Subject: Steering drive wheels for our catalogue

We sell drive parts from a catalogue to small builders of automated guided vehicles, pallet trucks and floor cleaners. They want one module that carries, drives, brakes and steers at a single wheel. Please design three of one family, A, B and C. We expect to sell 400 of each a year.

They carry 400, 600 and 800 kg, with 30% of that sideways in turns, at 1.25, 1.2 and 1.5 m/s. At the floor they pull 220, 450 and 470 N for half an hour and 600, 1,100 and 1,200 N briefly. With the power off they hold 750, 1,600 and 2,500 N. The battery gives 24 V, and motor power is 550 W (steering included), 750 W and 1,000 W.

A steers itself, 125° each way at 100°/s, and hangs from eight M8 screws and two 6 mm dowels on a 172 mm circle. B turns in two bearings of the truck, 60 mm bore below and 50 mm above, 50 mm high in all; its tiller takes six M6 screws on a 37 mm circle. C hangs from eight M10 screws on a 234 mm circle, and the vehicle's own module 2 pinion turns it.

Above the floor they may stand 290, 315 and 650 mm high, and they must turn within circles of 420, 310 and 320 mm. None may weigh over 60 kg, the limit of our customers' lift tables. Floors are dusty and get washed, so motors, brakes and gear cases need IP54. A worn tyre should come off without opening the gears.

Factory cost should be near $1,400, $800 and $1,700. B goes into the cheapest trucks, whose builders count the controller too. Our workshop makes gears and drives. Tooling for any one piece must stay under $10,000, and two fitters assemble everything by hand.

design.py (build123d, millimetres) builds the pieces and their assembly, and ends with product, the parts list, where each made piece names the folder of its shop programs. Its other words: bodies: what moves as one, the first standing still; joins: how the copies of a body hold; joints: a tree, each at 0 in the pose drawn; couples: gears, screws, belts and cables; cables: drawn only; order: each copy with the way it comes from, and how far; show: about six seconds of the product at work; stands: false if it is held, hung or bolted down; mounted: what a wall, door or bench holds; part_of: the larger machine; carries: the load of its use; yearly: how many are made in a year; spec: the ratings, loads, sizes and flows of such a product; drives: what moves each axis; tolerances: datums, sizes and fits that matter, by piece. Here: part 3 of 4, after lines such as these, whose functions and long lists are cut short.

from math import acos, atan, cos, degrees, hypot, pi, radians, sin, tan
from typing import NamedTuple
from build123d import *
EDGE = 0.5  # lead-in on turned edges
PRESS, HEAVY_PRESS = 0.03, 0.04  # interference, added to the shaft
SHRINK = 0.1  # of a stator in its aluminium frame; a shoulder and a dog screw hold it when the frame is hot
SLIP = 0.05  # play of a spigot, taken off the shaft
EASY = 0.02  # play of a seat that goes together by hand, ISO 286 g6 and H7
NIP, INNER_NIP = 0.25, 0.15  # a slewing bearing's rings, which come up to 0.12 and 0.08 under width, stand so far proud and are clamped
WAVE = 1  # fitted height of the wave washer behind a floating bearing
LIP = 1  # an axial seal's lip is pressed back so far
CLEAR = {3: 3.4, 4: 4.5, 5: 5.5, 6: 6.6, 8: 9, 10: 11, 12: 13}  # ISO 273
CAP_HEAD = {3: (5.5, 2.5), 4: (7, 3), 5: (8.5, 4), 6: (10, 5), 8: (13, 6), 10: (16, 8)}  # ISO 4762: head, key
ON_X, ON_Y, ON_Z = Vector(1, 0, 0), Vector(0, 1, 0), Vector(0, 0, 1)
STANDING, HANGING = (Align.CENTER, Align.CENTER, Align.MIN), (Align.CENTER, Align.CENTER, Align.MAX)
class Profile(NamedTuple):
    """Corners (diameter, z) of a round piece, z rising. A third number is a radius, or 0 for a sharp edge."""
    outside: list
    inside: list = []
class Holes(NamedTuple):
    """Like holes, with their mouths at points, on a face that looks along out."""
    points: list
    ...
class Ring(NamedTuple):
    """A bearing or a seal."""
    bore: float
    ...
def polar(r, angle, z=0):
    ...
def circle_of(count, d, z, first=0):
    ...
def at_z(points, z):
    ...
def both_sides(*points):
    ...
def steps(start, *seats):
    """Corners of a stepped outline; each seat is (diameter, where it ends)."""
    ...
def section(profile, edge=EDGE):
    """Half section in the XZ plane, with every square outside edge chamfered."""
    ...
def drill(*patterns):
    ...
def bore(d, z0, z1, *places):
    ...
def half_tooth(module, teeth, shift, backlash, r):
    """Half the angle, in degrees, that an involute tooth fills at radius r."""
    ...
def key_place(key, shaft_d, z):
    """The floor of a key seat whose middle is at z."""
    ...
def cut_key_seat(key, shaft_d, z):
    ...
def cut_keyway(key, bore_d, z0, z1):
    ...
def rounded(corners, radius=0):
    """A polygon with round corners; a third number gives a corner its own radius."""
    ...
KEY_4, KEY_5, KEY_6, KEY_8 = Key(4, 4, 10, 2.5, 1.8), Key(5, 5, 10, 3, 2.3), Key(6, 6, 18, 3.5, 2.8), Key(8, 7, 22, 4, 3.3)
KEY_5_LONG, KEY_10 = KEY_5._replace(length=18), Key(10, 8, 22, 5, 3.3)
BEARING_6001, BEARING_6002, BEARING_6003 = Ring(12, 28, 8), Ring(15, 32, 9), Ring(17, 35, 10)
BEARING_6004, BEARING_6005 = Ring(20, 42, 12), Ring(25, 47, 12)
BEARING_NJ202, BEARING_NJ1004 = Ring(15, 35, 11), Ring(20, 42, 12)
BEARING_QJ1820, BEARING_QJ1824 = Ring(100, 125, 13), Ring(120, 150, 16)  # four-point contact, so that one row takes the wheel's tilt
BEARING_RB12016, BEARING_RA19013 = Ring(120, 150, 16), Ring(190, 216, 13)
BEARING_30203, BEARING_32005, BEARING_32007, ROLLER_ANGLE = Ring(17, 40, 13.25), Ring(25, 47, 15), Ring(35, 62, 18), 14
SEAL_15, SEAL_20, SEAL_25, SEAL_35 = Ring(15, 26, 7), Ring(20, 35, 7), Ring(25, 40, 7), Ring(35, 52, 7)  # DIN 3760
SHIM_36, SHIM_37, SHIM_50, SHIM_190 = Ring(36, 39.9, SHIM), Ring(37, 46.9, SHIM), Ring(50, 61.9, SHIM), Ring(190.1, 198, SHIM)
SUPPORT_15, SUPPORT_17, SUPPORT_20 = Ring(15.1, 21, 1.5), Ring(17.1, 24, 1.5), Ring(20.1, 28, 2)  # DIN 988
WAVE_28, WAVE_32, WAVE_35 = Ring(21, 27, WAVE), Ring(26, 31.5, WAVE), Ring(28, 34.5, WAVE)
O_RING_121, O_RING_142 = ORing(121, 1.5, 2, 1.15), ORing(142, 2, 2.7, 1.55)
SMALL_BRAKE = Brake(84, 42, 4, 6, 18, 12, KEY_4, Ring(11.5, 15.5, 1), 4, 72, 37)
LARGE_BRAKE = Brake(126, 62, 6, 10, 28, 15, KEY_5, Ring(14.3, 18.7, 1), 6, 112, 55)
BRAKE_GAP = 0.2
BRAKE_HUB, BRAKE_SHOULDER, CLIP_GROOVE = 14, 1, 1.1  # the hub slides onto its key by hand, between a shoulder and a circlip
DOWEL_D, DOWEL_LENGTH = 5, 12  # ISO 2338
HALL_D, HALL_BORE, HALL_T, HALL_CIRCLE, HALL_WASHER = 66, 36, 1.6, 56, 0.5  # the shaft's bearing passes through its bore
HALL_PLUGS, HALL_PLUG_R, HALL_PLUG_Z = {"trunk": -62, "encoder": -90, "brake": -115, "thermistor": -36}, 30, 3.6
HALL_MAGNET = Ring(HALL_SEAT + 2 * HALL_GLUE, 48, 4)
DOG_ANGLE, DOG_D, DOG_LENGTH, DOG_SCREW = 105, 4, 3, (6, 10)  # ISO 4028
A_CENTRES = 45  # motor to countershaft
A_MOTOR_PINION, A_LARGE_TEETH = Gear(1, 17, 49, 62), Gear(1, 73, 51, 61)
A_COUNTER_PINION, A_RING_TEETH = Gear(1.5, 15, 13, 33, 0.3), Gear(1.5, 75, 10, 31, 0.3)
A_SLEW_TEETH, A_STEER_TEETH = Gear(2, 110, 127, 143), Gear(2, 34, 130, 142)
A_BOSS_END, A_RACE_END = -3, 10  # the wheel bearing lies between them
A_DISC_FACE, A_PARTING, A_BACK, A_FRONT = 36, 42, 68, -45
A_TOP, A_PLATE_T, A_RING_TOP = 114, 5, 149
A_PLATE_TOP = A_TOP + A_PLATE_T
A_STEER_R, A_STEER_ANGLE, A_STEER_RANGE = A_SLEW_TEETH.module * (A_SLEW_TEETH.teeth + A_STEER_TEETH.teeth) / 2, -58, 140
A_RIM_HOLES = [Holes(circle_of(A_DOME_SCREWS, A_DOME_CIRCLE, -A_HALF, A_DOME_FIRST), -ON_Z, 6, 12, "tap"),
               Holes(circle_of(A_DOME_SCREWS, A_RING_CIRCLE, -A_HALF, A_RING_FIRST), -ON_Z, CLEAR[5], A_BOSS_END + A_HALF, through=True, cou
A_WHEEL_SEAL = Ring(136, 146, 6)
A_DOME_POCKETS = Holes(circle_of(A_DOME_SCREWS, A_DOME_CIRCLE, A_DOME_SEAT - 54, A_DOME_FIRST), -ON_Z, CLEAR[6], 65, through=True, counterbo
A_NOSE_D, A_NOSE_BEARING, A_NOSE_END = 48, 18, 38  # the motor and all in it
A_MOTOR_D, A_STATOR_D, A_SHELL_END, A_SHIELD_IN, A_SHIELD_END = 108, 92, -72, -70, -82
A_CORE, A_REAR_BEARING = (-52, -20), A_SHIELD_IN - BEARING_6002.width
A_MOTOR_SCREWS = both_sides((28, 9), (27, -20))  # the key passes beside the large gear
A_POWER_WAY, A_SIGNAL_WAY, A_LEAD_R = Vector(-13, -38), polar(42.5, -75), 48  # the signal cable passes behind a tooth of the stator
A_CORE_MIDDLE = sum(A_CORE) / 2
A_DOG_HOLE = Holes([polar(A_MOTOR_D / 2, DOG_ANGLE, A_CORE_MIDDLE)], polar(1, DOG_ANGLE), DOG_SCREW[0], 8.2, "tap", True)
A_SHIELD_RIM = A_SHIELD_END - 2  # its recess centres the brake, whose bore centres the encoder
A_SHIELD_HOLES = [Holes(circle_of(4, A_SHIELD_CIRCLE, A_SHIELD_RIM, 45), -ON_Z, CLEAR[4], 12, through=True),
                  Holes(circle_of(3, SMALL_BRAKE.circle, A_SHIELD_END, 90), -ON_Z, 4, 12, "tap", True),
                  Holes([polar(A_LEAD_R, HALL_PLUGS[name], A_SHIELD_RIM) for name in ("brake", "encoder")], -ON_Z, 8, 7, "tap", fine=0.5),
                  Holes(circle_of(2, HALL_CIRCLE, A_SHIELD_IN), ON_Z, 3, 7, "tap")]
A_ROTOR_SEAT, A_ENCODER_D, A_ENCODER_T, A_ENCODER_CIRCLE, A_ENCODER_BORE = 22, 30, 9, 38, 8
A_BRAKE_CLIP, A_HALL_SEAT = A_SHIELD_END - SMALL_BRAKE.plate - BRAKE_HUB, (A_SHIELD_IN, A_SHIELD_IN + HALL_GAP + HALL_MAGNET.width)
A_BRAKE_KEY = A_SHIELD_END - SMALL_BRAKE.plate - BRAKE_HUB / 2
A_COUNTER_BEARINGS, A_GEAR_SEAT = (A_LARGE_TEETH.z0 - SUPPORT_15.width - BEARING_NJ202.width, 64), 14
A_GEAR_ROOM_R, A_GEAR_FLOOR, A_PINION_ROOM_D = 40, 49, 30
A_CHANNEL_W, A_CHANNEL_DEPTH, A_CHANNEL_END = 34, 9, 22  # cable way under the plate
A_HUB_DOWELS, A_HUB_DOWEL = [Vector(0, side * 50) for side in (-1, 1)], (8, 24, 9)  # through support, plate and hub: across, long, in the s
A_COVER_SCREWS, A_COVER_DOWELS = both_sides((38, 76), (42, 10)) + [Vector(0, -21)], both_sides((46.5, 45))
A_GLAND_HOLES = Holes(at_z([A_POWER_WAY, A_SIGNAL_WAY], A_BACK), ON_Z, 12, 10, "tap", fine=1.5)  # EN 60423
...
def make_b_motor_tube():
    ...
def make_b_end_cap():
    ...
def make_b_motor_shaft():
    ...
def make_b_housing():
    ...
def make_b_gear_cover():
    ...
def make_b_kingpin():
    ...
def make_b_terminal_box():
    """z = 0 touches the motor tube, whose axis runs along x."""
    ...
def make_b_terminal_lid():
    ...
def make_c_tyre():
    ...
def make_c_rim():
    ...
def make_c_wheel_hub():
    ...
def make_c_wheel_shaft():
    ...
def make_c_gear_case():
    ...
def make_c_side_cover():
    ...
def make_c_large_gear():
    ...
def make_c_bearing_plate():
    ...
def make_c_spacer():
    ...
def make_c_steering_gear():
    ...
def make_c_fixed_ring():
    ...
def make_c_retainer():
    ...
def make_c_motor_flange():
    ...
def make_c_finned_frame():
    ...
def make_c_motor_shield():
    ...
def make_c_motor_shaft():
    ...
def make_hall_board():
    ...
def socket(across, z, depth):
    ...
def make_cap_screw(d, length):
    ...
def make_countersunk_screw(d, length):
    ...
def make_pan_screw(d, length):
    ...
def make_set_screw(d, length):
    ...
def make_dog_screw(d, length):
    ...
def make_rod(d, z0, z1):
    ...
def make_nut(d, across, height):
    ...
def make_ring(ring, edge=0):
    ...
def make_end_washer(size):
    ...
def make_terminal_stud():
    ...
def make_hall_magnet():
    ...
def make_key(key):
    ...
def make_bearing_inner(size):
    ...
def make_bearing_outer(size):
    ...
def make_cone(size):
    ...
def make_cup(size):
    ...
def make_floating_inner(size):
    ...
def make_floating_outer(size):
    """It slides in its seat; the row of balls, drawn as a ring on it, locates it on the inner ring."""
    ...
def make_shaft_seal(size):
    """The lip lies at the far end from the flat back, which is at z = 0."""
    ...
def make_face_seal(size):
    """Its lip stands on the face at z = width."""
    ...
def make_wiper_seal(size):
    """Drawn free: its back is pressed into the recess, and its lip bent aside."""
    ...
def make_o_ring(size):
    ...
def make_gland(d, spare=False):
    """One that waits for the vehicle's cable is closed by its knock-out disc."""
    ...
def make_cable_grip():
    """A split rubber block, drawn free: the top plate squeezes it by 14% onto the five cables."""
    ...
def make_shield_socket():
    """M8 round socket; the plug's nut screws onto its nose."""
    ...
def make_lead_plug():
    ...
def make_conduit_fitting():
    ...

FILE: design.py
def make_conduit():
    with BuildPart() as sleeve:
        ribs = [seat for z in range(2, A_CONDUIT.width + 1, 2) for seat in ((A_CONDUIT.outside, z - 0.8), (A_CONDUIT.outside - 1.6, z))]
        revolve(section(Profile(steps(0, *ribs), steps(0, (A_CONDUIT.bore, A_CONDUIT.width))), 0), Axis.Z)
    return sleeve.part


def make_lead_grommet():
    """z = 0 touches the end cap, whose axis runs along y. Its two sleeves are drawn free."""
    places = both_sides((B_LEADS / 2, 0))
    with BuildPart() as grommet:
        with BuildSketch(Plane.XY.offset(2)):
            with Locations((0, -1.2)):
                RectangleRounded(22, 12, 1.5)
        extrude(amount=-4)
        with Locations((0, 0, -B_CAP_D / 2)):
            Cylinder(B_CAP_D / 2, 20, rotation=(90, 0, 0), mode=Mode.SUBTRACT)
        with Locations(*at_z(places, 1)):
            Cylinder(B_LEAD_HOLES.d / 2 + 0.3, B_LEAD_HOLES.depth, align=HANGING)
        bore(B_LEAD_D, -B_LEAD_HOLES.depth, 2, *places)
    return grommet.part


def make_notch_grommet(spare=False):
    """Drawn free. z = 0 is the floor of a notch in B's terminal box, and y points out of the box.
    One that waits for the vehicle's lead is closed by a skin."""
    height, wide = B_BOX_TOP - B_NOTCH_FLOOR, B_NOTCH_W + 0.2
    with BuildPart() as grommet:
        for across, y0, y1, foot in ((wide, -2.4, -1.3, -2), (wide, -1.3, 0.95, -0.2), (wide + 3, 0.95, 2, -2)):
            with Locations((0, y0, foot)):
                Box(across, y1 - y0, height - foot, align=(Align.CENTER, Align.MIN, Align.MIN))
        with Locations((0, 0, B_TERMINAL_TOP + B_LEAD_D / 2 - B_NOTCH_FLOOR)):
            Cylinder(B_LEAD_D / 2, 6, rotation=(90, 0, 0), mode=Mode.SUBTRACT)
            if spare:
                Cylinder(B_LEAD_D / 2, 1, rotation=(90, 0, 0))
    return grommet.part


def make_lid_gasket():
    """z = 0 is the top of B's terminal box. Drawn at its free thickness, a fifth over the gap that it seals."""
    with BuildPart() as gasket:
        with BuildSketch(Plane.XY.offset(-0.1 * B_GASKET_T)):
            RectangleRounded(*B_BOX_SIZE, 3)
            with Locations(*circle_of(2, B_LID_SCREWS, 0, 90)):
                Circle(1.6, mode=Mode.SUBTRACT)
        extrude(amount=1.2 * B_GASKET_T)
    return gasket.part


def make_breather():
    with BuildPart() as plug:
        revolve(section(Profile(steps(-9, (6, 0), (10, 6)), [(2.5, -9), (2.5, 2), (0, 2), (0, 6)])), Axis.Z)
        socket(4, 6, 3)
    return plug.part


def make_brake_plug(brake):
    """A cup that closes the magnet's bore; its rib is drawn free."""
    d, top = brake.bore + 14, brake.length
    with BuildPart() as plug:
        revolve(section(Profile([(d - 1, top - 6), (d + 1.4, top - 4.5), (d + 1.4, top - 2.5), (d, top - 1.5), (d, top)], [(d - 7, top - 6), (d - 7, top - 2), (0, top - 2), (0, top)]), 0), Axis.Z)
    return plug.part


def make_circlip(size):
    with BuildPart() as clip:
        add(make_ring(size))
        Box(size.outside, 2, size.width, align=(Align.MIN, Align.CENTER, Align.MIN), mode=Mode.SUBTRACT)
    return clip.part


def make_lock_nut(size):
    with BuildPart() as nut:
        add(make_ring(size, EDGE))
        with PolarLocations(size.outside / 2, 4):
            Box(4, 4, size.width, align=STANDING, mode=Mode.SUBTRACT)
    return nut.part


def make_brake_body(brake):
    """Friction plate, three sleeves, armature and magnet, with the coil and springs inside."""
    hub = brake.bore + 14
    armature = brake.plate + brake.disc + 2 * BRAKE_GAP
    magnet = armature + brake.disc + 0.3
    with BuildPart() as body:
        for z0, z1 in ((0, brake.plate), (armature, magnet - 0.3), (magnet, brake.length)):
            revolve(section(Profile(steps(z0, (brake.d, z1)), steps(z0, (hub, z1))), 0.8 if z1 == brake.length else 0), Axis.Z)
        with PolarLocations(brake.circle / 2, 3):
            Cylinder(brake.screw, magnet, align=STANDING)
        head = CAP_HEAD[brake.screw][0] + 1
        drill(Holes(circle_of(3, brake.circle, brake.length), ON_Z, CLEAR[brake.screw], brake.length, counterbore=(head, brake.length - brake.seat)),
              Holes(circle_of(2, A_ENCODER_CIRCLE, brake.length, 90), ON_Z, 3, 7, "tap"))
    return body.part


def make_brake_disc(brake):
    lining, hub = brake.plate + BRAKE_GAP, brake.bore + 11
    with BuildPart() as disc:
        revolve(section(Profile(steps(BRAKE_SHOULDER, (hub, lining), (brake.circle - 2 * brake.screw - 2, lining + brake.disc), (hub, brake.plate + BRAKE_HUB)),
                                steps(BRAKE_SHOULDER, (brake.bore, brake.plate + BRAKE_HUB)))), Axis.Z)
        cut_keyway(brake.key, brake.bore, 0, brake.length)
    return disc.part


def make_dust_band(brake):
    z0, z1, bead, waist = brake.plate - 1, brake.plate + brake.band, brake.d + 6, brake.d + 2.4
    with BuildPart() as band:
        revolve(section(Profile([(bead, z0, 2), (bead, z0 + 5, 2), (waist, z0 + 7, 2), (waist, z1 - 7, 2), (bead, z1 - 5, 2), (bead, z1, 2)], steps(z0, (0.98 * brake.d, z1))), 0), Axis.Z)
    return band.part


class Stator(NamedTuple):
    d: float
    bore: float
    core: tuple
    overhang: float
    winding: tuple  # inside and outside diameters


A_STATOR, C_STATOR = Stator(A_STATOR_D, 52, A_CORE, 7, (56, 76)), Stator(C_STATOR_D, 68, C_CORE, 18, (74, 106))
STATOR_SLOTS, AIR_GAP = 12, 0.5


def slots(stator):
    inner, outer = stator.winding
    return circle_of(STATOR_SLOTS, (inner + outer) / 2, stator.core[0]), (outer - inner) / 2 - 1


def make_stator_core(stator, cable_way=None):
    places, d = slots(stator)
    with BuildPart() as core:
        revolve(section(Profile(steps(stator.core[0], (stator.d + SHRINK, stator.core[1])), steps(stator.core[0], (stator.bore, stator.core[1])))), Axis.Z)
        bore(d, *stator.core, *places)
        with Locations(Rot(0, 0, DOG_ANGLE) * Pos(stator.d / 2, 0, stator.core[0])):
            Box(2 * DOG_LENGTH, DOG_D + SLIP, stator.core[1] - stator.core[0], align=STANDING, mode=Mode.SUBTRACT)
        if cable_way:
            with BuildSketch(Plane.XY.offset(stator.core[0])):
                with Locations(cable_way + cable_way.normalized() * 2):
                    SlotCenterToCenter(4, 5, rotation=ON_X.get_signed_angle(cable_way, ON_Z))
            extrude(amount=stator.core[1] - stator.core[0], mode=Mode.SUBTRACT)
    return core.part


def make_stator_winding(stator):
    (inner, outer), (places, d) = stator.winding, slots(stator)
    with BuildPart() as winding:
        for z0, z1 in ((stator.core[0] - stator.overhang, stator.core[0]), (stator.core[1], stator.core[1] + stator.overhang)):
            revolve(section(Profile(steps(z0, (outer, z1)), steps(z0, (inner, z1)))), Axis.Z)
        with Locations(*places):
            Cylinder(d / 2, stator.core[1] - stator.core[0], align=STANDING)
    return winding.part


def make_thermistor():
    with BuildPart() as sensor:
        Box(*THERMISTOR, align=STANDING)
    return sensor.part


def make_rotor(stator, seat, key):
    with BuildPart() as rotor:
        revolve(section(Profile(steps(stator.core[0], (stator.bore - 2 * AIR_GAP, stator.core[1])), steps(stator.core[0], (seat, stator.core[1])))), Axis.Z)
        cut_keyway(key, seat, *stator.core)
    return rotor.part


def make_encoder_body():
    with BuildPart() as body:
        pilot = SMALL_BRAKE.bore + 14 - EASY
        revolve(section(Profile(steps(-2, (pilot, 0), (A_ENCODER_D, A_ENCODER_T)), steps(-2, (20, A_ENCODER_T - 1), (9, A_ENCODER_T)))), Axis.Z)
        with BuildSketch():
            SlotCenterToCenter(A_ENCODER_CIRCLE, 8, rotation=90)
            Circle(12, mode=Mode.SUBTRACT)
        extrude(amount=2)
        bore(CLEAR[3], 0, 2, *circle_of(2, A_ENCODER_CIRCLE, 0, 90))
    return body.part


def make_gearmotor_flange():
    face, joint = A_GEARMOTOR_JOINTS[:2]
    with BuildPart() as flange:
        revolve(section(Profile(steps(joint, (A_GEARMOTOR_D, face), (A_GEARMOTOR_PILOT - EASY, A_PLATE_TOP + 1)), steps(joint, (25.1, A_PLATE_TOP), (40, A_PLATE_TOP + 1)))), Axis.Z)
        drill(A_GEARMOTOR_TAPS)
    return flange.part


def make_gearmotor_drum(*joints):
    """Lengths of the gearmotor's body, with a seam at each joint."""
    with BuildPart() as drum:
        for top, foot in zip(joints, joints[1:]):
            revolve(section(Profile(steps(foot, (A_GEARMOTOR_D, top)))), Axis.Z)
    return drum.part

def make_gearmotor_shaft():
    with BuildPart() as shaft:
        revolve(section(Profile(steps(A_GEARMOTOR_JOINTS[1] + 0.1, (25, A_PINION_HUB), (A_GEARMOTOR_SHAFT, A_STEER_TEETH.z1)))), Axis.Z)
        cut_key_seat(KEY_6, A_GEARMOTOR_SHAFT, A_PINION_KEY)
        drill(Holes([Vector(0, 0, A_STEER_TEETH.z1)], ON_Z, 4.2, 10, countersink=6))
    return shaft.part


A_SOCKET_TAP = Holes([A_CONDUIT_AT - ON_Z * A_PLATE_TOP], ON_X, 10, 5.5, "flat", fine=1)


def make_harness_socket():
    """Keyed hybrid socket. The vehicle's plug comes from above, and its hood grips the vehicle's cable."""
    start, end, width, height = A_SOCKET
    floor = height - 9
    with BuildPart() as body:
        with BuildSketch():
            with Locations(((start + end) / 2, 0)):
                RectangleRounded(end - start, width, 5)
        extrude(amount=height)
        with BuildSketch():
            with Locations(((start + end) / 2, 0)):
                SlotCenterToCenter(2 * A_SOCKET_SCREWS[1].Y, 10, rotation=90)
        extrude(amount=A_SOCKET_EAR)
        with BuildSketch(Plane.XY.offset(height)):
            add(rounded([(start + 2, 2 - width / 2), (end - 7, 2 - width / 2), (end - 7, width / 2 - 2), (start + 2, width / 2 - 2)], 3))
            with Locations((start + 2, 7)):
                Rectangle(4, 3, mode=Mode.SUBTRACT)
        extrude(amount=floor - height, mode=Mode.SUBTRACT)
        for d, place, pitch, rows, count in ((6, (start + 9, 0), 14, 1, 3), (3, (end - 14, -12), 7, 1, 3), (1, (end - 14, 12), 3, 4, 6)):  # traction, steering, signals
            with Locations((*place, floor)), GridLocations(pitch, pitch, rows, count):
                Cylinder(d / 2, 7, align=STANDING)
        bore(CLEAR[4], 0, A_SOCKET_EAR, *A_SOCKET_SCREWS)
        drill(A_SOCKET_TAP)
    return body.part


def make_field_magnet():
    outer, inner = B_TUBE_BORE - 0.1, B_ARMATURE_D + 2
    with BuildPart() as magnet:
        revolve(section(Profile(steps(B_MAGNET_ENDS[0], (outer, B_MAGNET_ENDS[1])), steps(B_MAGNET_ENDS[0], (inner, B_MAGNET_ENDS[1])))), Axis.Z, B_MAGNET_ARC)
    return magnet.part


def make_armature():
    z0, z1 = B_CORE
    with BuildPart() as armature:
        revolve(section(Profile([(84, z0 - 10, 5), *steps(z0, (84, z0), (B_ARMATURE_D, z1))[1:], (84, z1), (84, z1 + 9, 5)], steps(z0 - 10, (B_ARMATURE_SEAT, z1), (34, z1 + 9)))), Axis.Z)
        with Locations((0, 0, z0)), PolarLocations(B_ARMATURE_D / 2, B_SLOTS):
            Box(5, 2, z1 - z0, align=STANDING, mode=Mode.SUBTRACT)
    return armature.part


def make_brush_ring():
    """The plate with its six holders and two lead posts; the springs and the links from posts to brushes lie inside it."""
    (length, width, thick), face, foot = B_BRUSH, B_CAP_FLOOR + 3, B_COMMUTATOR.outside / 2 + 2
    with BuildPart() as ring:
        revolve(section(Profile(steps(B_CAP_FLOOR, (94, face)), steps(B_CAP_FLOOR, (2 * foot, face)))), Axis.Z)
        for angle in B_BRUSH_ANGLES:
            with Locations(Rot(0, 0, angle) * Pos(foot, 0, face)):
                Box(length, width + 2, B_BRUSH_Z + thick / 2 + 1 - face, align=(Align.MIN, Align.CENTER, Align.MIN))
                with Locations((0, 0, B_BRUSH_Z - face)):
                    Box(length, width, thick, align=(Align.MIN, Align.CENTER, Align.CENTER), mode=Mode.SUBTRACT)
        with Locations(*at_z([p + B_LEAD_HOLES.out * (B_POST_R - B_CAP_D / 2) for p in B_LEAD_HOLES.points], face)):
            Cylinder(2.5, 7, align=STANDING)
        bore(CLEAR[4], B_CAP_FLOOR, face, *B_END_CAP_HOLES[1].points)
        bore(B_HOLD_D, B_CAP_FLOOR, B_BRUSH_Z, *B_END_CAP_HOLES[2].points)
    return ring.part


def make_brush():
    length, width, thick = B_BRUSH
    with BuildPart() as brush:
        with Locations((B_COMMUTATOR.outside / 2 + length, 0, B_BRUSH_Z)):
            Box(length + 2, width, thick, align=(Align.MAX, Align.CENTER, Align.CENTER))
        bore(B_COMMUTATOR.outside, B_BRUSH_Z - thick, B_BRUSH_Z + thick)
        bore(B_HOLD_D, B_BRUSH_Z - thick / 2, B_BRUSH_Z - thick / 2 + 3, (B_HOLD_R - B_HOLD_LIFT, 0))
    return brush.part


def make_rating_plate():
    z0, z1, start, end = B_LABEL
    with BuildPart() as plate:
        revolve(section(Profile(steps(z0, (B_MOTOR_D + 0.8, z1)), steps(z0, (B_MOTOR_D + 0.04, z1))), 0), Axis.Z, end - start)
        fillet(plate.edges().sort_by(SortBy.LENGTH)[:4], 2)
    return plate.part


def bevel_blank_and_teeth(teeth, mate, shift):
    """Apex at the origin, body toward +z. Gives the root cone's toe and heel (diameter, z) and the teeth."""
    cone, reach = atan(teeth / mate), BEVEL_MODULE * hypot(teeth, mate) / 2
    along, up = Vector(sin(cone), 0, cos(cone)), Vector(cos(cone), 0, -sin(cone))
    virtual = teeth / cos(cone)
    pitch_r = BEVEL_MODULE * virtual / 2
    heights = [BEVEL_MODULE * (shift + h) for h in (-1.7, -1.2, -0.6, 0, 0.5, 1)]
    flank = [polar(pitch_r + h, half_tooth(BEVEL_MODULE, virtual, shift, BEVEL_BACKLASH, pitch_r + h)) for h in heights]
    heel = [along * reach + up * (p.X - pitch_r) + ON_Y * (side * p.Y) for side in (1, -1) for p in flank[::side]]
    toe = 1 - BEVEL_FACE / reach
    tooth = Solid.make_loft([Wire.make_polygon([p * size for p in heel]) for size in (toe, 1)], ruled=True)
    root = along * reach + up * (BEVEL_MODULE * (shift - 1.25))
    return [(2 * root.X * size, root.Z * size) for size in (toe - 0.01, 1.01)], [tooth.rotate(Axis.Z, 360 * k / teeth) for k in range(teeth)]


def make_bevel_pinion():
    (toe, heel), teeth = bevel_blank_and_teeth(*BEVEL_TEETH, BEVEL_SHIFT)
    shank = steps(heel[1] + 1, (23, C_BEVEL_BEARINGS[0]), (BEARING_30203.shaft, C_BEVEL_BEARINGS[0] + BEARING_30203.width),
                  (BEARING_30203.sliding, C_LARGE_TEETH.z1 - 0.5), (C_LOCK_NUT.bore, C_LARGE_TEETH.z1 + 7))
    with BuildPart() as pinion:
        revolve(section(Profile([(*toe, 0), (*heel, 0), *shank])), Axis.Z)
        add(teeth)
        cut_key_seat(KEY_5_LONG, C_GEAR_BORE, C_GEAR_KEY)
    return pinion.part


def make_crown_gear():
    (toe, heel), teeth = bevel_blank_and_teeth(*BEVEL_TEETH[::-1], -BEVEL_SHIFT)
    front, back = C_CROWN_SEAT - C_CENTRES, C_FACE - C_CENTRES
    with BuildPart() as crown:
        revolve(section(Profile([(46, front), (46, toe[1] + 2), (toe[0] - 2, toe[1] + 2, 0), (*toe, 0), (*heel, 0), (heel[0] - 2, back - 6, 0), (60, back - 3, 0), (38, back - 1, 0), (38, back)],
                                steps(front, (C_CROWN_BORE, back)))), Axis.Z)
        add(teeth)
        cut_keyway(KEY_8, C_CROWN_BORE, front, back)
    return crown.part


# C's terminal box lies behind the motor. Its phases come in from the side, each straight to its stud
C_BOX, C_BOX_X, C_BOX_WALL, C_LID_T, C_GASKET_T = (65, 115, 30), -11, 4, 10, 1  # wide, long, high; its middle
C_BLOCK_T, C_STUD_X, C_PHASES, C_GLAND_Z, C_BRAKE_STUDS = 10, -6, (-35, -10, 15), 16, [Vector(-20, 31), Vector(-27, 31)]
C_BOX_SIDE = C_BOX_X - C_BOX[0] / 2
C_BOX_TAPS = [Holes([p + ON_X * C_BOX_X for p in both_sides(*[(C_BOX[0] / 2 - 6, end * (C_BOX[1] / 2 - 6), C_BOX[2]) for end in (-1, 1)])], ON_Z, 4, 12, "tap"),
              Holes([Vector(C_BOX_SIDE, y, C_GLAND_Z) for y in C_PHASES], -ON_X, 16, C_BOX_WALL, "tap", True, fine=1.5),
              Holes([Vector(C_BOX_SIDE, 39, C_GLAND_Z)], -ON_X, 12, C_BOX_WALL, "tap", True, fine=1.5),  # the brake's supply
              Holes([Vector(-22, C_BOX[1] / 2, C_GLAND_Z)], ON_Y, 12, C_BOX_WALL, "tap", True, fine=1.5)]  # the brake's own lead
C_BLOCK_HOLES = Holes(at_z(C_BLOCK_SCREWS, C_BOX_WALL + C_BLOCK_T), ON_Z, CLEAR[4], C_BLOCK_T, counterbore=(8, 6))
C_LID_HOLES = Holes(at_z(C_BOX_TAPS[0].points, C_LID_T), ON_Z, CLEAR[4], C_LID_T, counterbore=(8, 4))


def make_terminal_block():
    """Three M8 studs for the phases, and two M3 for the brake."""
    top = C_BOX_WALL + C_BLOCK_T
    with BuildPart() as block:
        extrude(Pos(0, 0, C_BOX_WALL) * rounded([(-18, -53), (6, -53), (6, 25), (-6, 25), (-6, 37), (-31, 37), (-31, 25), (-18, 25)], 2), C_BLOCK_T, dir=ON_Z)
        with Locations(*[(C_STUD_X, y, top) for y in C_PHASES]):
            Cylinder(7.5, 2, align=STANDING)
            Cylinder(4, 18, align=STANDING)
        with Locations(*at_z(C_BRAKE_STUDS, top)):
            Cylinder(2.75, 2, align=STANDING)
            Cylinder(1.5, 9, align=STANDING)
        drill(C_BLOCK_HOLES)
    return block.part


def make_terminal_gasket():
    """Drawn at its free thickness, a fifth over the gap that it seals."""
    with BuildPart() as gasket:
        with BuildSketch(Plane.XY.offset(-1.1 * C_GASKET_T)):
            RectangleRounded(C_PAD_W, C_BOX[1], 3)
            with Locations(*C_BLOCK_SCREWS):
                Circle(CLEAR[4] / 2, mode=Mode.SUBTRACT)
            with Locations(C_LEAD_HOLE):
                Circle(C_LEAD_HOLE_D / 2, mode=Mode.SUBTRACT)
        extrude(amount=1.2 * C_GASKET_T)
    return gasket.part


def box_shell(height, z0, z1):
    """Half of the terminal box, with a post in each corner; its room goes from z0 to z1."""
    with BuildSketch() as outline:
        with Locations((C_BOX_X, 0)):
            RectangleRounded(*C_BOX[:2], 5)
    with BuildSketch() as room:
        with Locations((C_BOX_X, 0)):
            Rectangle(C_BOX[0] - 2 * C_BOX_WALL, C_BOX[1] - 2 * C_BOX_WALL)
        with Locations(*at_z(C_BOX_TAPS[0].points, 0)):
            Circle(5, mode=Mode.SUBTRACT)
    extrude(outline.sketch, height, dir=ON_Z)
    extrude(Pos(0, 0, z0) * room.sketch, z1 - z0, dir=ON_Z, mode=Mode.SUBTRACT)


def make_terminal_box():
    with BuildPart() as box:
        box_shell(C_BOX[2], C_BOX_WALL, C_BOX[2])
        bore(CLEAR[4], 0, C_BOX_WALL, *C_BLOCK_SCREWS)
        bore(C_LEAD_HOLE_D, 0, C_BOX_WALL, C_LEAD_HOLE)
        drill(*C_BOX_TAPS)
    return box.part


def make_terminal_hood():
    with BuildPart() as hood:
        box_shell(C_LID_T, 0, C_LID_T - 3)
        fillet(hood.faces().sort_by(Axis.Z)[-1].edges(), 1.5)
        drill(C_LID_HOLES)
    return hood.part


def make_signal_socket():
    with BuildPart() as body:
        revolve(section(Profile(steps(-8, (12, 15)), [(0, -8), (0, 6), *steps(6, (8.4, 15))])), Axis.Z)
        with BuildSketch():
            RegularPolygon(7, 6, major_radius=False)
        extrude(amount=4)
    return body.part


A_GEARMOTOR_TAPS = Holes(circle_of(4, A_GEARMOTOR_CIRCLE, A_TOP, 45), ON_Z, 6, 13, "tap")
SPRING_WASHER_10, SPRING_WASHER_12, WASHER_12, NYLON_WASHER = Ring(10.2, 16, 2.5), Ring(12.2, 21, 2.5), Ring(13, 24, 2.5), Ring(3.2, 7, HALL_WASHER)
SPRING_WASHER_5 = Ring(5.1, 8.8, 1.6)
CABLE_LUG = Ring(5.3, 10, 1)
A_PLUG_END = 24

# ---------------------------------------------------------------- where the units stand
UNIT_A = Pos(-373, 164, 415) * Rot(0, 0, 35)
UNIT_B = Pos(-325, -309, 178) * Rot(0, 0, 2)
UNIT_C = Pos(0, 0, C_TYRE_D / 2) * Rot(0, 0, 21)
AXLE = Location(Plane.YZ)
AXLE_A, AXLE_B, AXLE_C = UNIT_A * AXLE, UNIT_B * AXLE, UNIT_C * AXLE
TOOTH_UP, FLIP = Rot(0, 0, 90), Rot(180, 0, 0)
WHEEL_A, WHEEL_B, WHEEL_C = AXLE_A * TOOTH_UP, AXLE_B * TOOTH_UP, AXLE_C * TOOTH_UP
COUNTER_A, COUNTER_B = AXLE_A * Pos(0, A_CENTRES) * TOOTH_UP, AXLE_B * Pos(0, B_CENTRES) * TOOTH_UP
RING_A = UNIT_A * Rot(0, 0, A_STEER_ANGLE)
GEARMOTOR_A = RING_A * Pos(A_STEER_R, 0)
PINION_A = GEARMOTOR_A * Rot(0, 0, 6.5 * 360 / A_STEER_TEETH.teeth)
BRAKE_A = WHEEL_A * Pos(0, 0, A_SHIELD_END) * FLIP
ENCODER_A = BRAKE_A * Pos(0, 0, SMALL_BRAKE.length)
HALL_A, HALL_C = AXLE_A * Pos(0, 0, A_SHIELD_IN), UNIT_C * Pos(0, 0, C_SHIELD_IN) * FLIP
BRAKE_B, BOX_B = AXLE_B * Pos(0, 0, B_COVER_FACE) * Rot(0, 0, -90), AXLE_B * Location(B_BOX_PLANE)
ROTOR_C, BEVEL_C = UNIT_C * Rot(0, 0, 180), UNIT_C * Pos(C_CENTRES, 0) * Rot(0, 0, 180)
BRAKE_C = UNIT_C * Pos(0, 0, C_SHIELD_TOP) * Rot(0, 0, 90)
BLOCK_C = UNIT_C * Location(C_PAD.offset(C_GASKET_T))
STATOR_C = UNIT_C * Rot(0, 0, 90 - DOG_ANGLE)
LEADS_B = AXLE_B * Location(B_LEAD_PLANE)
BRAKE_SOCKET_A, ENCODER_SOCKET_A = (AXLE_A * Rot(0, 0, HALL_PLUGS[name] + 90) * Pos(0, -A_LEAD_R, A_SHIELD_RIM) * FLIP for name in ("brake", "encoder"))
CONDUIT_A = UNIT_A * Pos(A_CONDUIT_AT) * AXLE
LEAD_D, THERMISTOR = 2.4, (4, 8, 3)
THERMISTOR_A = AXLE_A * Rot(0, 0, -10) * Pos(sum(A_STATOR.winding) / 4, 0, A_CORE[0] - A_STATOR.overhang) * FLIP
THERMISTOR_C = UNIT_C * Rot(0, 0, 25) * Pos(sum(C_STATOR.winding) / 4, 0, C_CORE[1] + C_STATOR.overhang)


def up(z):
    return Pos(0, 0, z)


def seated(frame, holes, piece, above=0):
    """A copy of piece in each of the holes, on its mouth or in its counterbore."""
    sunk = holes.counterbore[1] if holes.counterbore else 0
    return [frame * Location(Plane(p + holes.out * (above - sunk), z_dir=holes.out)) * piece for p in holes.points]


def spread(frame, points, piece):
    return [frame * Pos(p) * piece for p in points]


def dog_screw(frame, holes, stator_d):
    """Its point stands in the stator's slot, just clear of the floor."""
    sunk = hypot(holes.points[0].X, holes.points[0].Y) - stator_d / 2 - (DOG_SCREW[1] - DOG_LENGTH) - EDGE
    return seated(frame, holes, make_dog_screw(*DOG_SCREW), -sunk)[0]


def keyed(frame, key, shaft_d, z):
    return frame * Location(key_place(key, shaft_d, z)) * make_key(key)


if __name__ == "__main__":
    dowel, m3x8, m4x16, m6x6 = make_rod(DOWEL_D, 0, DOWEL_LENGTH), make_pan_screw(3, 8), make_cap_screw(4, 16), make_set_screw(6, 6)
    hall_board, hall_magnet, nylon_washer = make_hall_board(), make_hall_magnet(), make_ring(NYLON_WASHER)
    small_brake, small_disc, small_band, m4x45 = make_brake_body(SMALL_BRAKE), make_brake_disc(SMALL_BRAKE), make_dust_band(SMALL_BRAKE), make_cap_screw(4, 45)
    small_brake_screws, large_brake_screws = (circle_of(3, b.circle, b.seat) for b in (SMALL_BRAKE, LARGE_BRAKE))
    hall_screws = circle_of(2, HALL_CIRCLE, HALL_WASHER + HALL_T)
    m8x20, m4x8 = make_cap_screw(8, 20), make_pan_screw(4, 8)
    magnet, brush, oil_plug, wave_32, shim_37 = make_field_magnet(), make_brush(), make_set_screw(10, 8), make_ring(WAVE_32), make_ring(SHIM_37)
    gland_12, shim_36, spring_washer_5, small_clip = make_gland(12), make_ring(SHIM_36), make_ring(SPRING_WASHER_5, 0.2), make_circlip(SMALL_BRAKE.clip)
    shield_socket, lead_plug, thermistor = make_shield_socket(), make_lead_plug(), make_thermistor()
    terminals = both_sides((B_TERMINALS / 2, 0))
    notches = both_sides((B_TERMINALS / 2, (B_BOX_SIZE[1] - B_BOX_WALL) / 2, B_NOTCH_FLOOR))
    assembly = Compound(children=[
        RING_A * make_a_toothed_ring(),  # A toothed ring-1
        RING_A * up(A_SLEW_RACE[0]) * make_bearing_outer(BEARING_RB12016),  # A slewing outer-1
        RING_A * up(A_SLEW_RACE[0]) * make_bearing_inner(BEARING_RB12016),  # A slewing inner-1
        RING_A * up(A_RING_TOP - A_SLEW_SEAL.width) * make_wiper_seal(A_SLEW_SEAL),  # A slewing seal-1
        RING_A * up(A_SLEW_RACE[0]) * FLIP * make_a_retainer(),  # A retainer-1
        *seated(RING_A, A_TOOTHED_RING_HOLES[2], make_countersunk_screw(4, 10), A_RETAINER_T + NIP),  # A retainer screw
        UNIT_A * Rot(0, 0, A_LIMIT_ANGLE) * up(A_SLEW_TEETH.z0) * FLIP * make_a_limit_dog(),  # A limit dog-1
        *seated(RING_A, A_TOOTHED_RING_HOLES[3], make_countersunk_screw(6, 12), A_STOP_T),  # A limit bolt
        UNIT_A * make_a_hub(),  # A hub-1
        UNIT_A * make_a_hub_cap(),  # A hub cap-1
        *spread(UNIT_A, at_z(A_HUB_DOWELS, A_TOP - A_HUB_DOWEL[2]), make_rod(A_HUB_DOWEL[0], 0, A_HUB_DOWEL[1])),  # A hub dowel
        *seated(UNIT_A, A_HUB_CAP_HOLES, make_ring(SPRING_WASHER_10, 0.3)),  # A hub washer
        *seated(UNIT_A, A_HUB_CAP_HOLES, make_cap_screw(10, 50), SPRING_WASHER_10.width),  # A hub screw
        UNIT_A * up(A_TOP) * make_a_top_plate(),  # A top plate-1
        UNIT_A * up(A_PLATE_TOP) * make_a_hard_stop(),  # A hard stop-1
        *spread(UNIT_A, at_z(A_STOP_HOLES.points, A_TOP), FLIP * make_cap_screw(8, 12)),  # A stop screw
        *spread(UNIT_A, at_z(A_SENSORS, A_SENSOR_FACE), make_rod(A_SENSOR_D, -A_SENSOR_LENGTH, 0)),  # A limit switch
        *spread(UNIT_A, at_z(A_SENSORS, A_TOP - 4), make_nut(A_SENSOR_D, 13, 4)),  # A switch nut
        UNIT_A * up(A_PLATE_TOP) * make_harness_socket(),  # A harness socket-1
        *spread(UNIT_A, at_z(A_SOCKET_SCREWS, A_PLATE_TOP + A_SOCKET_EAR), m4x8),  # A socket screw
        CONDUIT_A * make_conduit_fitting(),  # A conduit fitting-1
        CONDUIT_A * up(2) * make_conduit(),  # A conduit-1
        GEARMOTOR_A * make_gearmotor_flange(),  # A steering reducer flange-1
        GEARMOTOR_A * make_gearmotor_drum(*A_GEARMOTOR_JOINTS[1:4]),  # A steering reducer case-1
        GEARMOTOR_A * make_gearmotor_drum(*A_GEARMOTOR_JOINTS[3:]),  # A steering motor-1
        PINION_A * make_gearmotor_shaft(),  # A steering shaft-1
        *seated(GEARMOTOR_A, A_GEARMOTOR_TAPS, make_cap_screw(6, 16), A_PLATE_T),  # A gearmotor screw
        PINION_A * make_a_steering_pinion(),  # A steering pinion-1
        keyed(PINION_A, KEY_6, A_GEARMOTOR_SHAFT, A_PINION_KEY),  # A pinion key-1
        *seated(PINION_A, A_PINION_SCREW, make_set_screw(5, 6), -1.5),  # A pinion screw
        GEARMOTOR_A * up(A_PLATE_TOP) * make_a_mesh_guard(),  # A mesh guard-1
        *spread(GEARMOTOR_A, at_z(A_GUARD_SCREWS, A_PLATE_TOP + A_GUARD_EAR), m4x8),  # A guard screw
        AXLE_A * make_a_support(),  # A support-1
        *spread(AXLE_A, A_GLAND_HOLES.points, gland_12),  # A cable gland
        UNIT_A * Pos(A_BACK, 0, A_TOP - A_CHANNEL_DEPTH / 2) * make_cable_grip(),  # A cable grip-1
        AXLE_A * make_a_gear_cover(),  # A gear cover-1
        *spread(AXLE_A, at_z(A_COVER_SCREWS, A_BACK + A_COVER_T), make_cap_screw(5, 16)),  # A cover screw
        *spread(AXLE_A, at_z(A_COVER_DOWELS, A_BACK - DOWEL_LENGTH / 2), dowel),  # A cover dowel
        WHEEL_A * make_a_tyre(),  # A tyre-1
        WHEEL_A * make_a_rim(),  # A rim-1
        WHEEL_A * up(A_BOSS_END) * make_bearing_outer(BEARING_QJ1820),  # A wheel bearing outer-1
        WHEEL_A * up(A_BOSS_END) * make_bearing_inner(BEARING_QJ1820),  # A wheel bearing inner-1
        WHEEL_A * make_a_ring_gear(),  # A ring gear-1
        *seated(WHEEL_A, A_RIM_HOLES[1], make_cap_screw(5, 20)),  # A ring gear screw
        WHEEL_A * up(A_RING_TEETH.z1) * make_face_seal(A_WHEEL_SEAL),  # A wheel seal-1
        WHEEL_A * make_a_dome(),  # A dome-1
        *seated(WHEEL_A, A_DOME_POCKETS, make_cap_screw(6, 20)),  # A dome screw
        COUNTER_A * make_a_countershaft(),  # A countershaft-1
        COUNTER_A * make_a_large_gear(),  # A large gear-1
        keyed(COUNTER_A, KEY_5, A_GEAR_SEAT, middle(A_LARGE_TEETH) + 1),  # A gear key-1
        COUNTER_A * up(A_COUNTER_BEARINGS[0]) * make_bearing_inner(BEARING_NJ202),  # A pinion bearing inner-1
        COUNTER_A * up(A_COUNTER_BEARINGS[0]) * make_bearing_outer(BEARING_NJ202),  # A pinion bearing outer-1
        COUNTER_A * up(A_LARGE_TEETH.z0 - SUPPORT_15.width) * make_ring(SUPPORT_15),  # A support washer-1
        COUNTER_A * up(A_COUNTER_BEARINGS[1]) * make_floating_inner(BEARING_6001),  # A cover bearing inner-1
        COUNTER_A * up(A_COUNTER_BEARINGS[1]) * make_floating_outer(BEARING_6001),  # A cover bearing outer-1
        COUNTER_A * up(A_COUNTER_BEARINGS[1] + BEARING_6001.width) * make_ring(WAVE_28),  # A cover wave washer-1
        AXLE_A * make_a_motor_shell(),  # A motor shell-1
        *spread(AXLE_A, at_z(A_MOTOR_SCREWS, A_GEAR_FLOOR - 9), make_cap_screw(5, 50)),  # A motor screw
        AXLE_A * make_stator_core(A_STATOR, A_SIGNAL_WAY),  # A stator-1
        AXLE_A * make_stator_winding(A_STATOR),  # A winding-1
        THERMISTOR_A * thermistor,  # A thermistor-1
        dog_screw(AXLE_A, A_DOG_HOLE, A_STATOR_D),  # A stator screw-1
        WHEEL_A * make_a_motor_shaft(),  # A motor shaft-1
        WHEEL_A * make_rotor(A_STATOR, A_ROTOR_SEAT, KEY_6),  # A rotor-1
        keyed(WHEEL_A, KEY_6, A_ROTOR_SEAT, A_CORE_MIDDLE),  # A rotor key-1
        WHEEL_A * up(A_NOSE_BEARING) * make_bearing_inner(BEARING_6004),  # A nose bearing inner-1
        WHEEL_A * up(A_NOSE_BEARING) * make_bearing_outer(BEARING_6004),  # A nose bearing outer-1
        WHEEL_A * up(A_NOSE_END - SEAL_20.width) * make_shaft_seal(SEAL_20),  # A nose seal-1
        AXLE_A * make_a_motor_shield(),  # A motor shield-1

        *seated(AXLE_A, A_SHIELD_HOLES[0], make_cap_screw(4, 20)),  # A shield screw
        WHEEL_A * up(A_REAR_BEARING) * make_floating_inner(BEARING_6002),  # A rear bearing inner-1
        WHEEL_A * up(A_REAR_BEARING) * make_floating_outer(BEARING_6002),  # A rear bearing outer-1
        WHEEL_A * up(A_REAR_BEARING - WAVE) * wave_32,  # A rear wave washer-1
        HALL_A * up(HALL_WASHER) * hall_board,  # Hall board-1
        *spread(HALL_A, at_z(hall_screws, 0), nylon_washer),  # A board washer
        *spread(HALL_A, hall_screws, m3x8),  # A board screw
        WHEEL_A * up(A_HALL_SEAT[1] - HALL_MAGNET.width) * hall_magnet,  # A Hall magnet-1
        BRAKE_A * small_brake,  # A brake-1
        BRAKE_A * small_disc,  # A brake disc-1
        keyed(WHEEL_A, KEY_4, SMALL_BRAKE.bore, A_BRAKE_KEY),  # A brake key-1
        WHEEL_A * up(A_BRAKE_CLIP) * FLIP * small_clip,  # A brake circlip-1
        *spread(BRAKE_A, small_brake_screws, m4x45),  # A brake screw
        ENCODER_A * make_encoder_body(),  # A encoder-1
        ENCODER_A * up(0.5) * make_ring(Ring(A_ENCODER_BORE, 19.6, A_ENCODER_T - 2), 0.3),  # A encoder disc-1
        *spread(ENCODER_A, circle_of(2, A_ENCODER_CIRCLE, 2, 90), m3x8),  # A encoder screw
        BRAKE_SOCKET_A * shield_socket,  # A brake socket-1
        BRAKE_SOCKET_A * lead_plug,  # A brake lead plug-1
        ENCODER_SOCKET_A * shield_socket,  # A encoder socket-1
        ENCODER_SOCKET_A * lead_plug,  # A encoder lead plug-1

        AXLE_B * make_b_housing(),  # B housing-1
        UNIT_B * make_b_kingpin(),  # B kingpin-1
        *seated(AXLE_B, B_GREASE_HOLE, m6x6, -0.5),  # B grease plug
        AXLE_B * make_b_gear_cover(),  # B gear cover-1
        *spread(AXLE_B, at_z(B_COVER_SCREWS, B_COVER_FACE), make_cap_screw(6, 25)),  # B cover screw
        *spread(AXLE_B, at_z(B_COVER_DOWELS, B_BACK - DOWEL_LENGTH / 2), dowel),  # B cover dowel
        AXLE_B * up(B_BACK + SEAL_15.width + 1) * FLIP * make_shaft_seal(SEAL_15),  # B cover seal-1
        WHEEL_B * make_b_tyre(),  # B tyre-1
        WHEEL_B * make_b_rim(),  # B rim-1
        WHEEL_B * up(B_BOSS_END) * make_bearing_outer(BEARING_QJ1824),  # B wheel bearing outer-1
        WHEEL_B * up(B_BOSS_END) * make_bearing_inner(BEARING_QJ1824),  # B wheel bearing inner-1
        WHEEL_B * make_b_ring_gear(),  # B ring gear-1
        WHEEL_B * make_b_wheel_hub(),  # B wheel hub-1
        *seated(WHEEL_B, B_WHEEL_HUB_HOLES[1], make_cap_screw(5, 30)),  # B ring gear screw
        *seated(WHEEL_B, B_RIM_HOLES[0], make_cap_screw(5, 40)),  # B rim screw
        WHEEL_B * up(B_DISC_FACE + LIP - B_WHEEL_SEAL.width) * make_face_seal(B_WHEEL_SEAL),  # B wheel seal-1
        COUNTER_B * make_b_countershaft(),  # B countershaft-1
        COUNTER_B * make_b_large_gear(),  # B large gear-1
        keyed(COUNTER_B, KEY_5, B_GEAR_SEAT, middle(B_LARGE_TEETH)),  # B gear key-1
        COUNTER_B * up(B_COUNTER_BEARINGS[0]) * make_bearing_inner(BEARING_NJ1004),  # B pinion bearing inner-1
        COUNTER_B * up(B_COUNTER_BEARINGS[0]) * make_bearing_outer(BEARING_NJ1004),  # B pinion bearing outer-1
        COUNTER_B * up(B_LARGE_TEETH.z0 - SUPPORT_20.width) * make_ring(SUPPORT_20, EDGE),  # B support washer-1
        COUNTER_B * up(B_COUNTER_BEARINGS[1]) * make_floating_inner(BEARING_6002),  # B cover bearing inner-1
        COUNTER_B * up(B_COUNTER_BEARINGS[1]) * make_floating_outer(BEARING_6002),  # B cover bearing outer-1
        COUNTER_B * up(B_COUNTER_BEARINGS[1] + BEARING_6002.width) * wave_32,  # B cover wave washer-1
        AXLE_B * make_b_motor_flange(),  # B motor flange-1
        *seated(AXLE_B, B_HOUSING_BACK_HOLES[0], make_cap_screw(6, 55)),  # B motor screw
        AXLE_B * make_b_motor_tube(),  # B motor tube-1
        *[AXLE_B * Rot(0, 0, (k + 0.5) * 360 / B_MAGNETS - B_MAGNET_ARC / 2) * magnet for k in range(B_MAGNETS)],  # B field magnet
        AXLE_B * Rot(0, 0, B_LABEL[2]) * make_rating_plate(),  # B rating plate-1
        WHEEL_B * make_b_motor_shaft(),  # B motor shaft-1
        WHEEL_B * make_armature(),  # B armature-1
        WHEEL_B * up(B_CORE[0] - 32) * make_ring(B_COMMUTATOR, 1),  # B commutator-1
        WHEEL_B * up(B_NOSE_BEARING) * make_bearing_inner(BEARING_6005),  # B nose bearing inner-1
        WHEEL_B * up(B_NOSE_BEARING) * make_bearing_outer(BEARING_6005),  # B nose bearing outer-1
        WHEEL_B * up(B_NOSE_END - SEAL_25.width) * make_shaft_seal(SEAL_25),  # B nose seal-1
        AXLE_B * make_b_end_cap(),  # B end cap-1
        *spread(AXLE_B, at_z(B_TUBE_PIN_HOLE.points, B_TUBE_ENDS[0] - B_FIELD_PIN[1] / 2), make_rod(B_FIELD_PIN[0], 0, B_FIELD_PIN[1])),  # B field pin
        *seated(AXLE_B, B_END_CAP_HOLES[2], m6x6, -0.5),  # B brush plug
        *seated(AXLE_B, B_END_CAP_HOLES[0], spring_washer_5),  # B tie washer
        *seated(AXLE_B, B_END_CAP_HOLES[0], make_cap_screw(5, 95), SPRING_WASHER_5.width),  # B tie screw
        WHEEL_B * up(B_REAR_BEARING) * make_floating_inner(BEARING_6002),  # B rear bearing inner-1
        WHEEL_B * up(B_REAR_BEARING) * make_floating_outer(BEARING_6002),  # B rear bearing outer-1
        WHEEL_B * up(B_REAR_BEARING - WAVE) * wave_32,  # B rear wave washer-1
        LEADS_B * make_lead_grommet(),  # B lead grommet-1
        AXLE_B * make_brush_ring(),  # B brush ring-1
        *[AXLE_B * Rot(0, 0, angle) * brush for angle in B_BRUSH_ANGLES],  # B brush
        *seated(AXLE_B, B_END_CAP_HOLES[1], m4x8, 3),  # B brush ring screw
        BOX_B * make_b_terminal_box(),  # B terminal box-1
        *seated(AXLE_B, B_TUBE_HOLES, m4x8, B_EAR_T),  # B box screw
        *spread(BOX_B, terminals, make_terminal_stud()),  # B terminal stud
        *spread(BOX_B, at_z(terminals, B_TERMINAL_TOP), make_ring(CABLE_LUG)),  # B cable lug
        *spread(BOX_B, at_z(terminals, B_TERMINAL_TOP + CABLE_LUG.width), spring_washer_5),  # B terminal washer
        *spread(BOX_B, at_z(terminals, B_TERMINAL_TOP + CABLE_LUG.width + SPRING_WASHER_5.width), make_nut(5, 8, 4.7)),  # B terminal nut
        *spread(BOX_B * Rot(0, 0, 180), notches, make_notch_grommet()),  # B lead seal
        *spread(BOX_B, notches, make_notch_grommet(spare=True)),  # B supply seal
        BOX_B * up(B_BOX_TOP) * make_lid_gasket(),  # B lid gasket-1
        BOX_B * up(B_BOX_TOP + B_GASKET_T) * make_b_terminal_lid(),  # B terminal lid-1
        *spread(BOX_B, circle_of(2, B_LID_SCREWS, B_BOX_TOP + B_GASKET_T + B_LID_T, 90), make_pan_screw(2.9, 9.5)),  # B lid screw
        BRAKE_B * small_brake,  # B brake-1
        WHEEL_B * up(B_COVER_FACE) * small_disc,  # B brake disc-1
        BRAKE_B * small_band,  # B dust band-1
        BRAKE_B * make_brake_plug(SMALL_BRAKE),  # B brake plug-1
        keyed(WHEEL_B, KEY_4, SMALL_BRAKE.bore, B_BRAKE_KEY),  # B brake key-1
        WHEEL_B * up(B_BRAKE_CLIP) * small_clip,  # B brake circlip-1
        *spread(BRAKE_B, small_brake_screws, m4x45),  # B brake screw

        UNIT_C * make_c_fixed_ring(),  # C fixed ring-1
        UNIT_C * up(C_RACE_FOOT) * make_bearing_outer(BEARING_RA19013),  # C slewing outer-1
        UNIT_C * up(C_RACE_FOOT) * make_bearing_inner(BEARING_RA19013),  # C slewing inner-1
        UNIT_C * up(C_RACE_FOOT) * FLIP * make_c_retainer(),  # C retainer-1
        *seated(UNIT_C, C_FIXED_RING_HOLES[1], make_countersunk_screw(4, 12), C_RETAINER_T + NIP),  # C retainer screw
        UNIT_C * make_c_steering_gear(),  # C steering gear-1
        *spread(UNIT_C, at_z(C_INNER_SCREWS + C_NOSE_SCREWS + C_LUG_SCREWS, C_GEAR_WEB), m8x20),  # C gear screw
        *spread(UNIT_C, at_z(C_CASE_DOWELS, C_TOP - DOWEL_LENGTH / 2), dowel),  # C gear dowel
        AXLE_C * make_c_gear_case(),  # C gear case-1
        *seated(AXLE_C, C_DRAIN, oil_plug, -0.5),  # C drain plug
        *seated(AXLE_C, C_FILLER, oil_plug, -0.5),  # C filler plug
        AXLE_C * make_c_side_cover(),  # C side cover-1
        *seated(AXLE_C, C_COVER_HOLES, make_cap_screw(6, 16)),  # C cover screw
        AXLE_C * up(C_COVER_RING) * make_o_ring(O_RING_121),  # C cover O-ring-1
        AXLE_C * up(C_WHEEL_BEARINGS[1] + BEARING_32005.width) * shim_37,  # C cover shim-1
        AXLE_C * up(C_WHEEL_SEAT) * make_ring(SHIM_50),  # C backlash shim-1
        WHEEL_C * make_c_wheel_shaft(),  # C wheel shaft-1
        WHEEL_C * up(C_SEAL_Z) * make_shaft_seal(SEAL_35),  # C wheel seal-1
        WHEEL_C * up(C_WHEEL_BEARINGS[0]) * make_cone(BEARING_32007),  # C wheel bearing inner-1
        WHEEL_C * up(C_WHEEL_BEARINGS[0]) * make_cup(BEARING_32007),  # C wheel bearing outer-1
        WHEEL_C * up(C_WHEEL_BEARINGS[1] + BEARING_32005.width) * FLIP * make_cone(BEARING_32005),  # C cover bearing inner-1
        WHEEL_C * up(C_WHEEL_BEARINGS[1] + BEARING_32005.width) * FLIP * make_cup(BEARING_32005),  # C cover bearing outer-1
        WHEEL_C * up(C_CENTRES) * make_crown_gear(),  # C crown gear-1
        keyed(WHEEL_C, KEY_8, C_CROWN_BORE, C_CROWN_KEY),  # C crown key-1
        keyed(WHEEL_C, KEY_10, C_HUB_BORE, C_HUB_KEY),  # C hub key-1
        WHEEL_C * make_c_wheel_hub(),  # C wheel hub-1
        WHEEL_C * up(C_HUB_ENDS[0]) * FLIP * make_end_washer(C_END_WASHER),  # C end washer-1
        WHEEL_C * up(C_HUB_ENDS[0] - C_END_WASHER.width) * FLIP * make_countersunk_screw(10, 25),  # C hub screw-1
        *seated(WHEEL_C, C_HUB_HOLES, make_rod(12, -C_STUD_LENGTH, 0), C_STUD_LENGTH - C_HUB_HOLES.depth),  # C wheel stud
        WHEEL_C * make_c_rim(),  # C rim-1
        WHEEL_C * make_c_tyre(),  # C tyre-1
        *seated(WHEEL_C, C_RIM_HOLES, make_ring(WASHER_12)),  # C wheel washer
        *seated(WHEEL_C, C_RIM_HOLES, make_ring(SPRING_WASHER_12, 0.3), WASHER_12.width),  # C spring washer
        *seated(WHEEL_C, C_RIM_HOLES, make_nut(12, 18, 10.8), WASHER_12.width + SPRING_WASHER_12.width),  # C wheel nut
        BEVEL_C * make_bevel_pinion(),  # C bevel pinion-1
        BEVEL_C * up(C_PINION_SEAT) * shim_36,  # C pinion shim-1
        BEVEL_C * up(C_BEVEL_BEARINGS[0]) * make_cone(BEARING_30203),  # C lower bearing inner-1
        BEVEL_C * up(C_BEVEL_BEARINGS[0]) * make_cup(BEARING_30203),  # C lower bearing outer-1
        BEVEL_C * make_c_spacer(),  # C spacer-1
        BEVEL_C * up(C_UPPER_END) * FLIP * make_cone(BEARING_30203),  # C upper bearing inner-1
        BEVEL_C * up(C_UPPER_END) * FLIP * make_cup(BEARING_30203),  # C upper bearing outer-1
        BEVEL_C * up(C_UPPER_END) * shim_36,  # C upper shim-1
        BEVEL_C * up(C_GEAR_FLOOR) * make_c_bearing_plate(),  # C bearing plate-1
        *seated(BEVEL_C * up(C_GEAR_FLOOR), C_PLATE_HOLES, make_countersunk_screw(5, 12)),  # C plate screw
        BEVEL_C * up(C_UPPER_END) * make_ring(SUPPORT_17),  # C support washer-1
        BEVEL_C * make_c_large_gear(),  # C large gear-1
        keyed(BEVEL_C, KEY_5_LONG, C_GEAR_BORE, C_GEAR_KEY),  # C gear key-1
        BEVEL_C * up(C_LARGE_TEETH.z1) * make_lock_nut(C_LOCK_NUT),  # C lock nut-1
        UNIT_C * up(C_RACE_TOP) * make_ring(SHIM_190),  # C slewing shim-1
        UNIT_C * make_c_motor_flange(),  # C motor flange-1
        UNIT_C * up(C_FLANGE_RING) * make_o_ring(O_RING_142),  # C flange O-ring-1
        *seated(UNIT_C, C_VENT_HOLES[2], make_breather()),  # C breather
        *seated(UNIT_C, C_MOTOR_FLANGE_HOLES[0], make_cap_screw(8, 30)),  # C flange screw
        UNIT_C * up(C_NOSE_END + SEAL_25.width) * FLIP * make_shaft_seal(SEAL_25),  # C nose seal-1
        UNIT_C * up(C_NOSE_BEARING) * make_bearing_inner(BEARING_6005),  # C nose bearing inner-1
        UNIT_C * up(C_NOSE_BEARING) * make_bearing_outer(BEARING_6005),  # C nose bearing outer-1
        ROTOR_C * make_c_motor_shaft(),  # C motor shaft-1
        ROTOR_C * make_rotor(C_STATOR, C_ROTOR_SEAT, KEY_8),  # C rotor-1
        keyed(ROTOR_C, KEY_8, C_ROTOR_SEAT, C_CORE_MIDDLE),  # C rotor key-1
        UNIT_C * make_c_finned_frame(),  # C finned frame-1
        STATOR_C * make_stator_core(C_STATOR),  # C stator-1
        STATOR_C * make_stator_winding(C_STATOR),  # C winding-1
        THERMISTOR_C * thermistor,  # C thermistor-1
        dog_screw(UNIT_C, C_FRAME_HOLES[3], C_STATOR_D),  # C stator screw-1
        UNIT_C * make_c_motor_shield(),  # C motor shield-1
        *seated(UNIT_C, C_SHIELD_HOLES[0], make_cap_screw(6, 180)),  # C tie screw
        UNIT_C * up(C_TOP_BEARING) * make_floating_inner(BEARING_6003),  # C top bearing inner-1
        UNIT_C * up(C_TOP_BEARING) * make_floating_outer(BEARING_6003),  # C top bearing outer-1
        UNIT_C * up(C_TOP_BEARING + BEARING_6003.width) * make_ring(WAVE_35),  # C top wave washer-1
        HALL_C * up(HALL_WASHER) * hall_board,  # Hall board-2
        *spread(HALL_C, at_z(hall_screws, 0), nylon_washer),  # C board washer
        *spread(HALL_C, hall_screws, m3x8),  # C board screw
        ROTOR_C * up(C_HALL_SEAT[0]) * hall_magnet,  # C Hall magnet-1
        BLOCK_C * make_terminal_block(),  # C terminal block-1
        BLOCK_C * make_terminal_gasket(),  # C terminal gasket-1
        UNIT_C * Location(C_PAD) * Pos(C_LEAD_HOLE) * FLIP * up(EDGE) * make_ring(C_LEAD_BUSH._replace(outside=C_LEAD_BUSH.outside + 2 * HEAVY_PRESS), 0.4),  # C lead bush-1
        BLOCK_C * make_terminal_box(),  # C terminal box-1
        *seated(BLOCK_C, C_BOX_TAPS[1], make_gland(16, spare=True)),  # C phase gland
        *seated(BLOCK_C, C_BOX_TAPS[2], make_gland(12, spare=True)),  # C supply gland
        *seated(BLOCK_C, C_BOX_TAPS[3], gland_12),  # C brake gland
        BLOCK_C * up(C_BOX[2]) * make_terminal_hood(),  # C terminal hood-1
        *seated(BLOCK_C * up(C_BOX[2]), C_LID_HOLES, m4x16),  # C hood screw
        *seated(BLOCK_C, C_BLOCK_HOLES, m4x16),  # C block screw
        *seated(UNIT_C, C_FRAME_HOLES[2], make_signal_socket()),  # C signal socket
        BRAKE_C * make_brake_body(LARGE_BRAKE),  # C brake-1
        ROTOR_C * up(C_SHIELD_TOP) * make_brake_disc(LARGE_BRAKE),  # C brake disc-1
        BRAKE_C * make_dust_band(LARGE_BRAKE),  # C dust band-1
        BRAKE_C * make_brake_plug(LARGE_BRAKE),  # C brake plug-1
        keyed(ROTOR_C, KEY_5, LARGE_BRAKE.bore, C_BRAKE_KEY),  # C brake key-1
        ROTOR_C * up(C_BRAKE_CLIP) * make_circlip(LARGE_BRAKE.clip),  # C brake circlip-1
        *spread(BRAKE_C, large_brake_screws, make_cap_screw(6, 65)),  # C brake screw
    ])
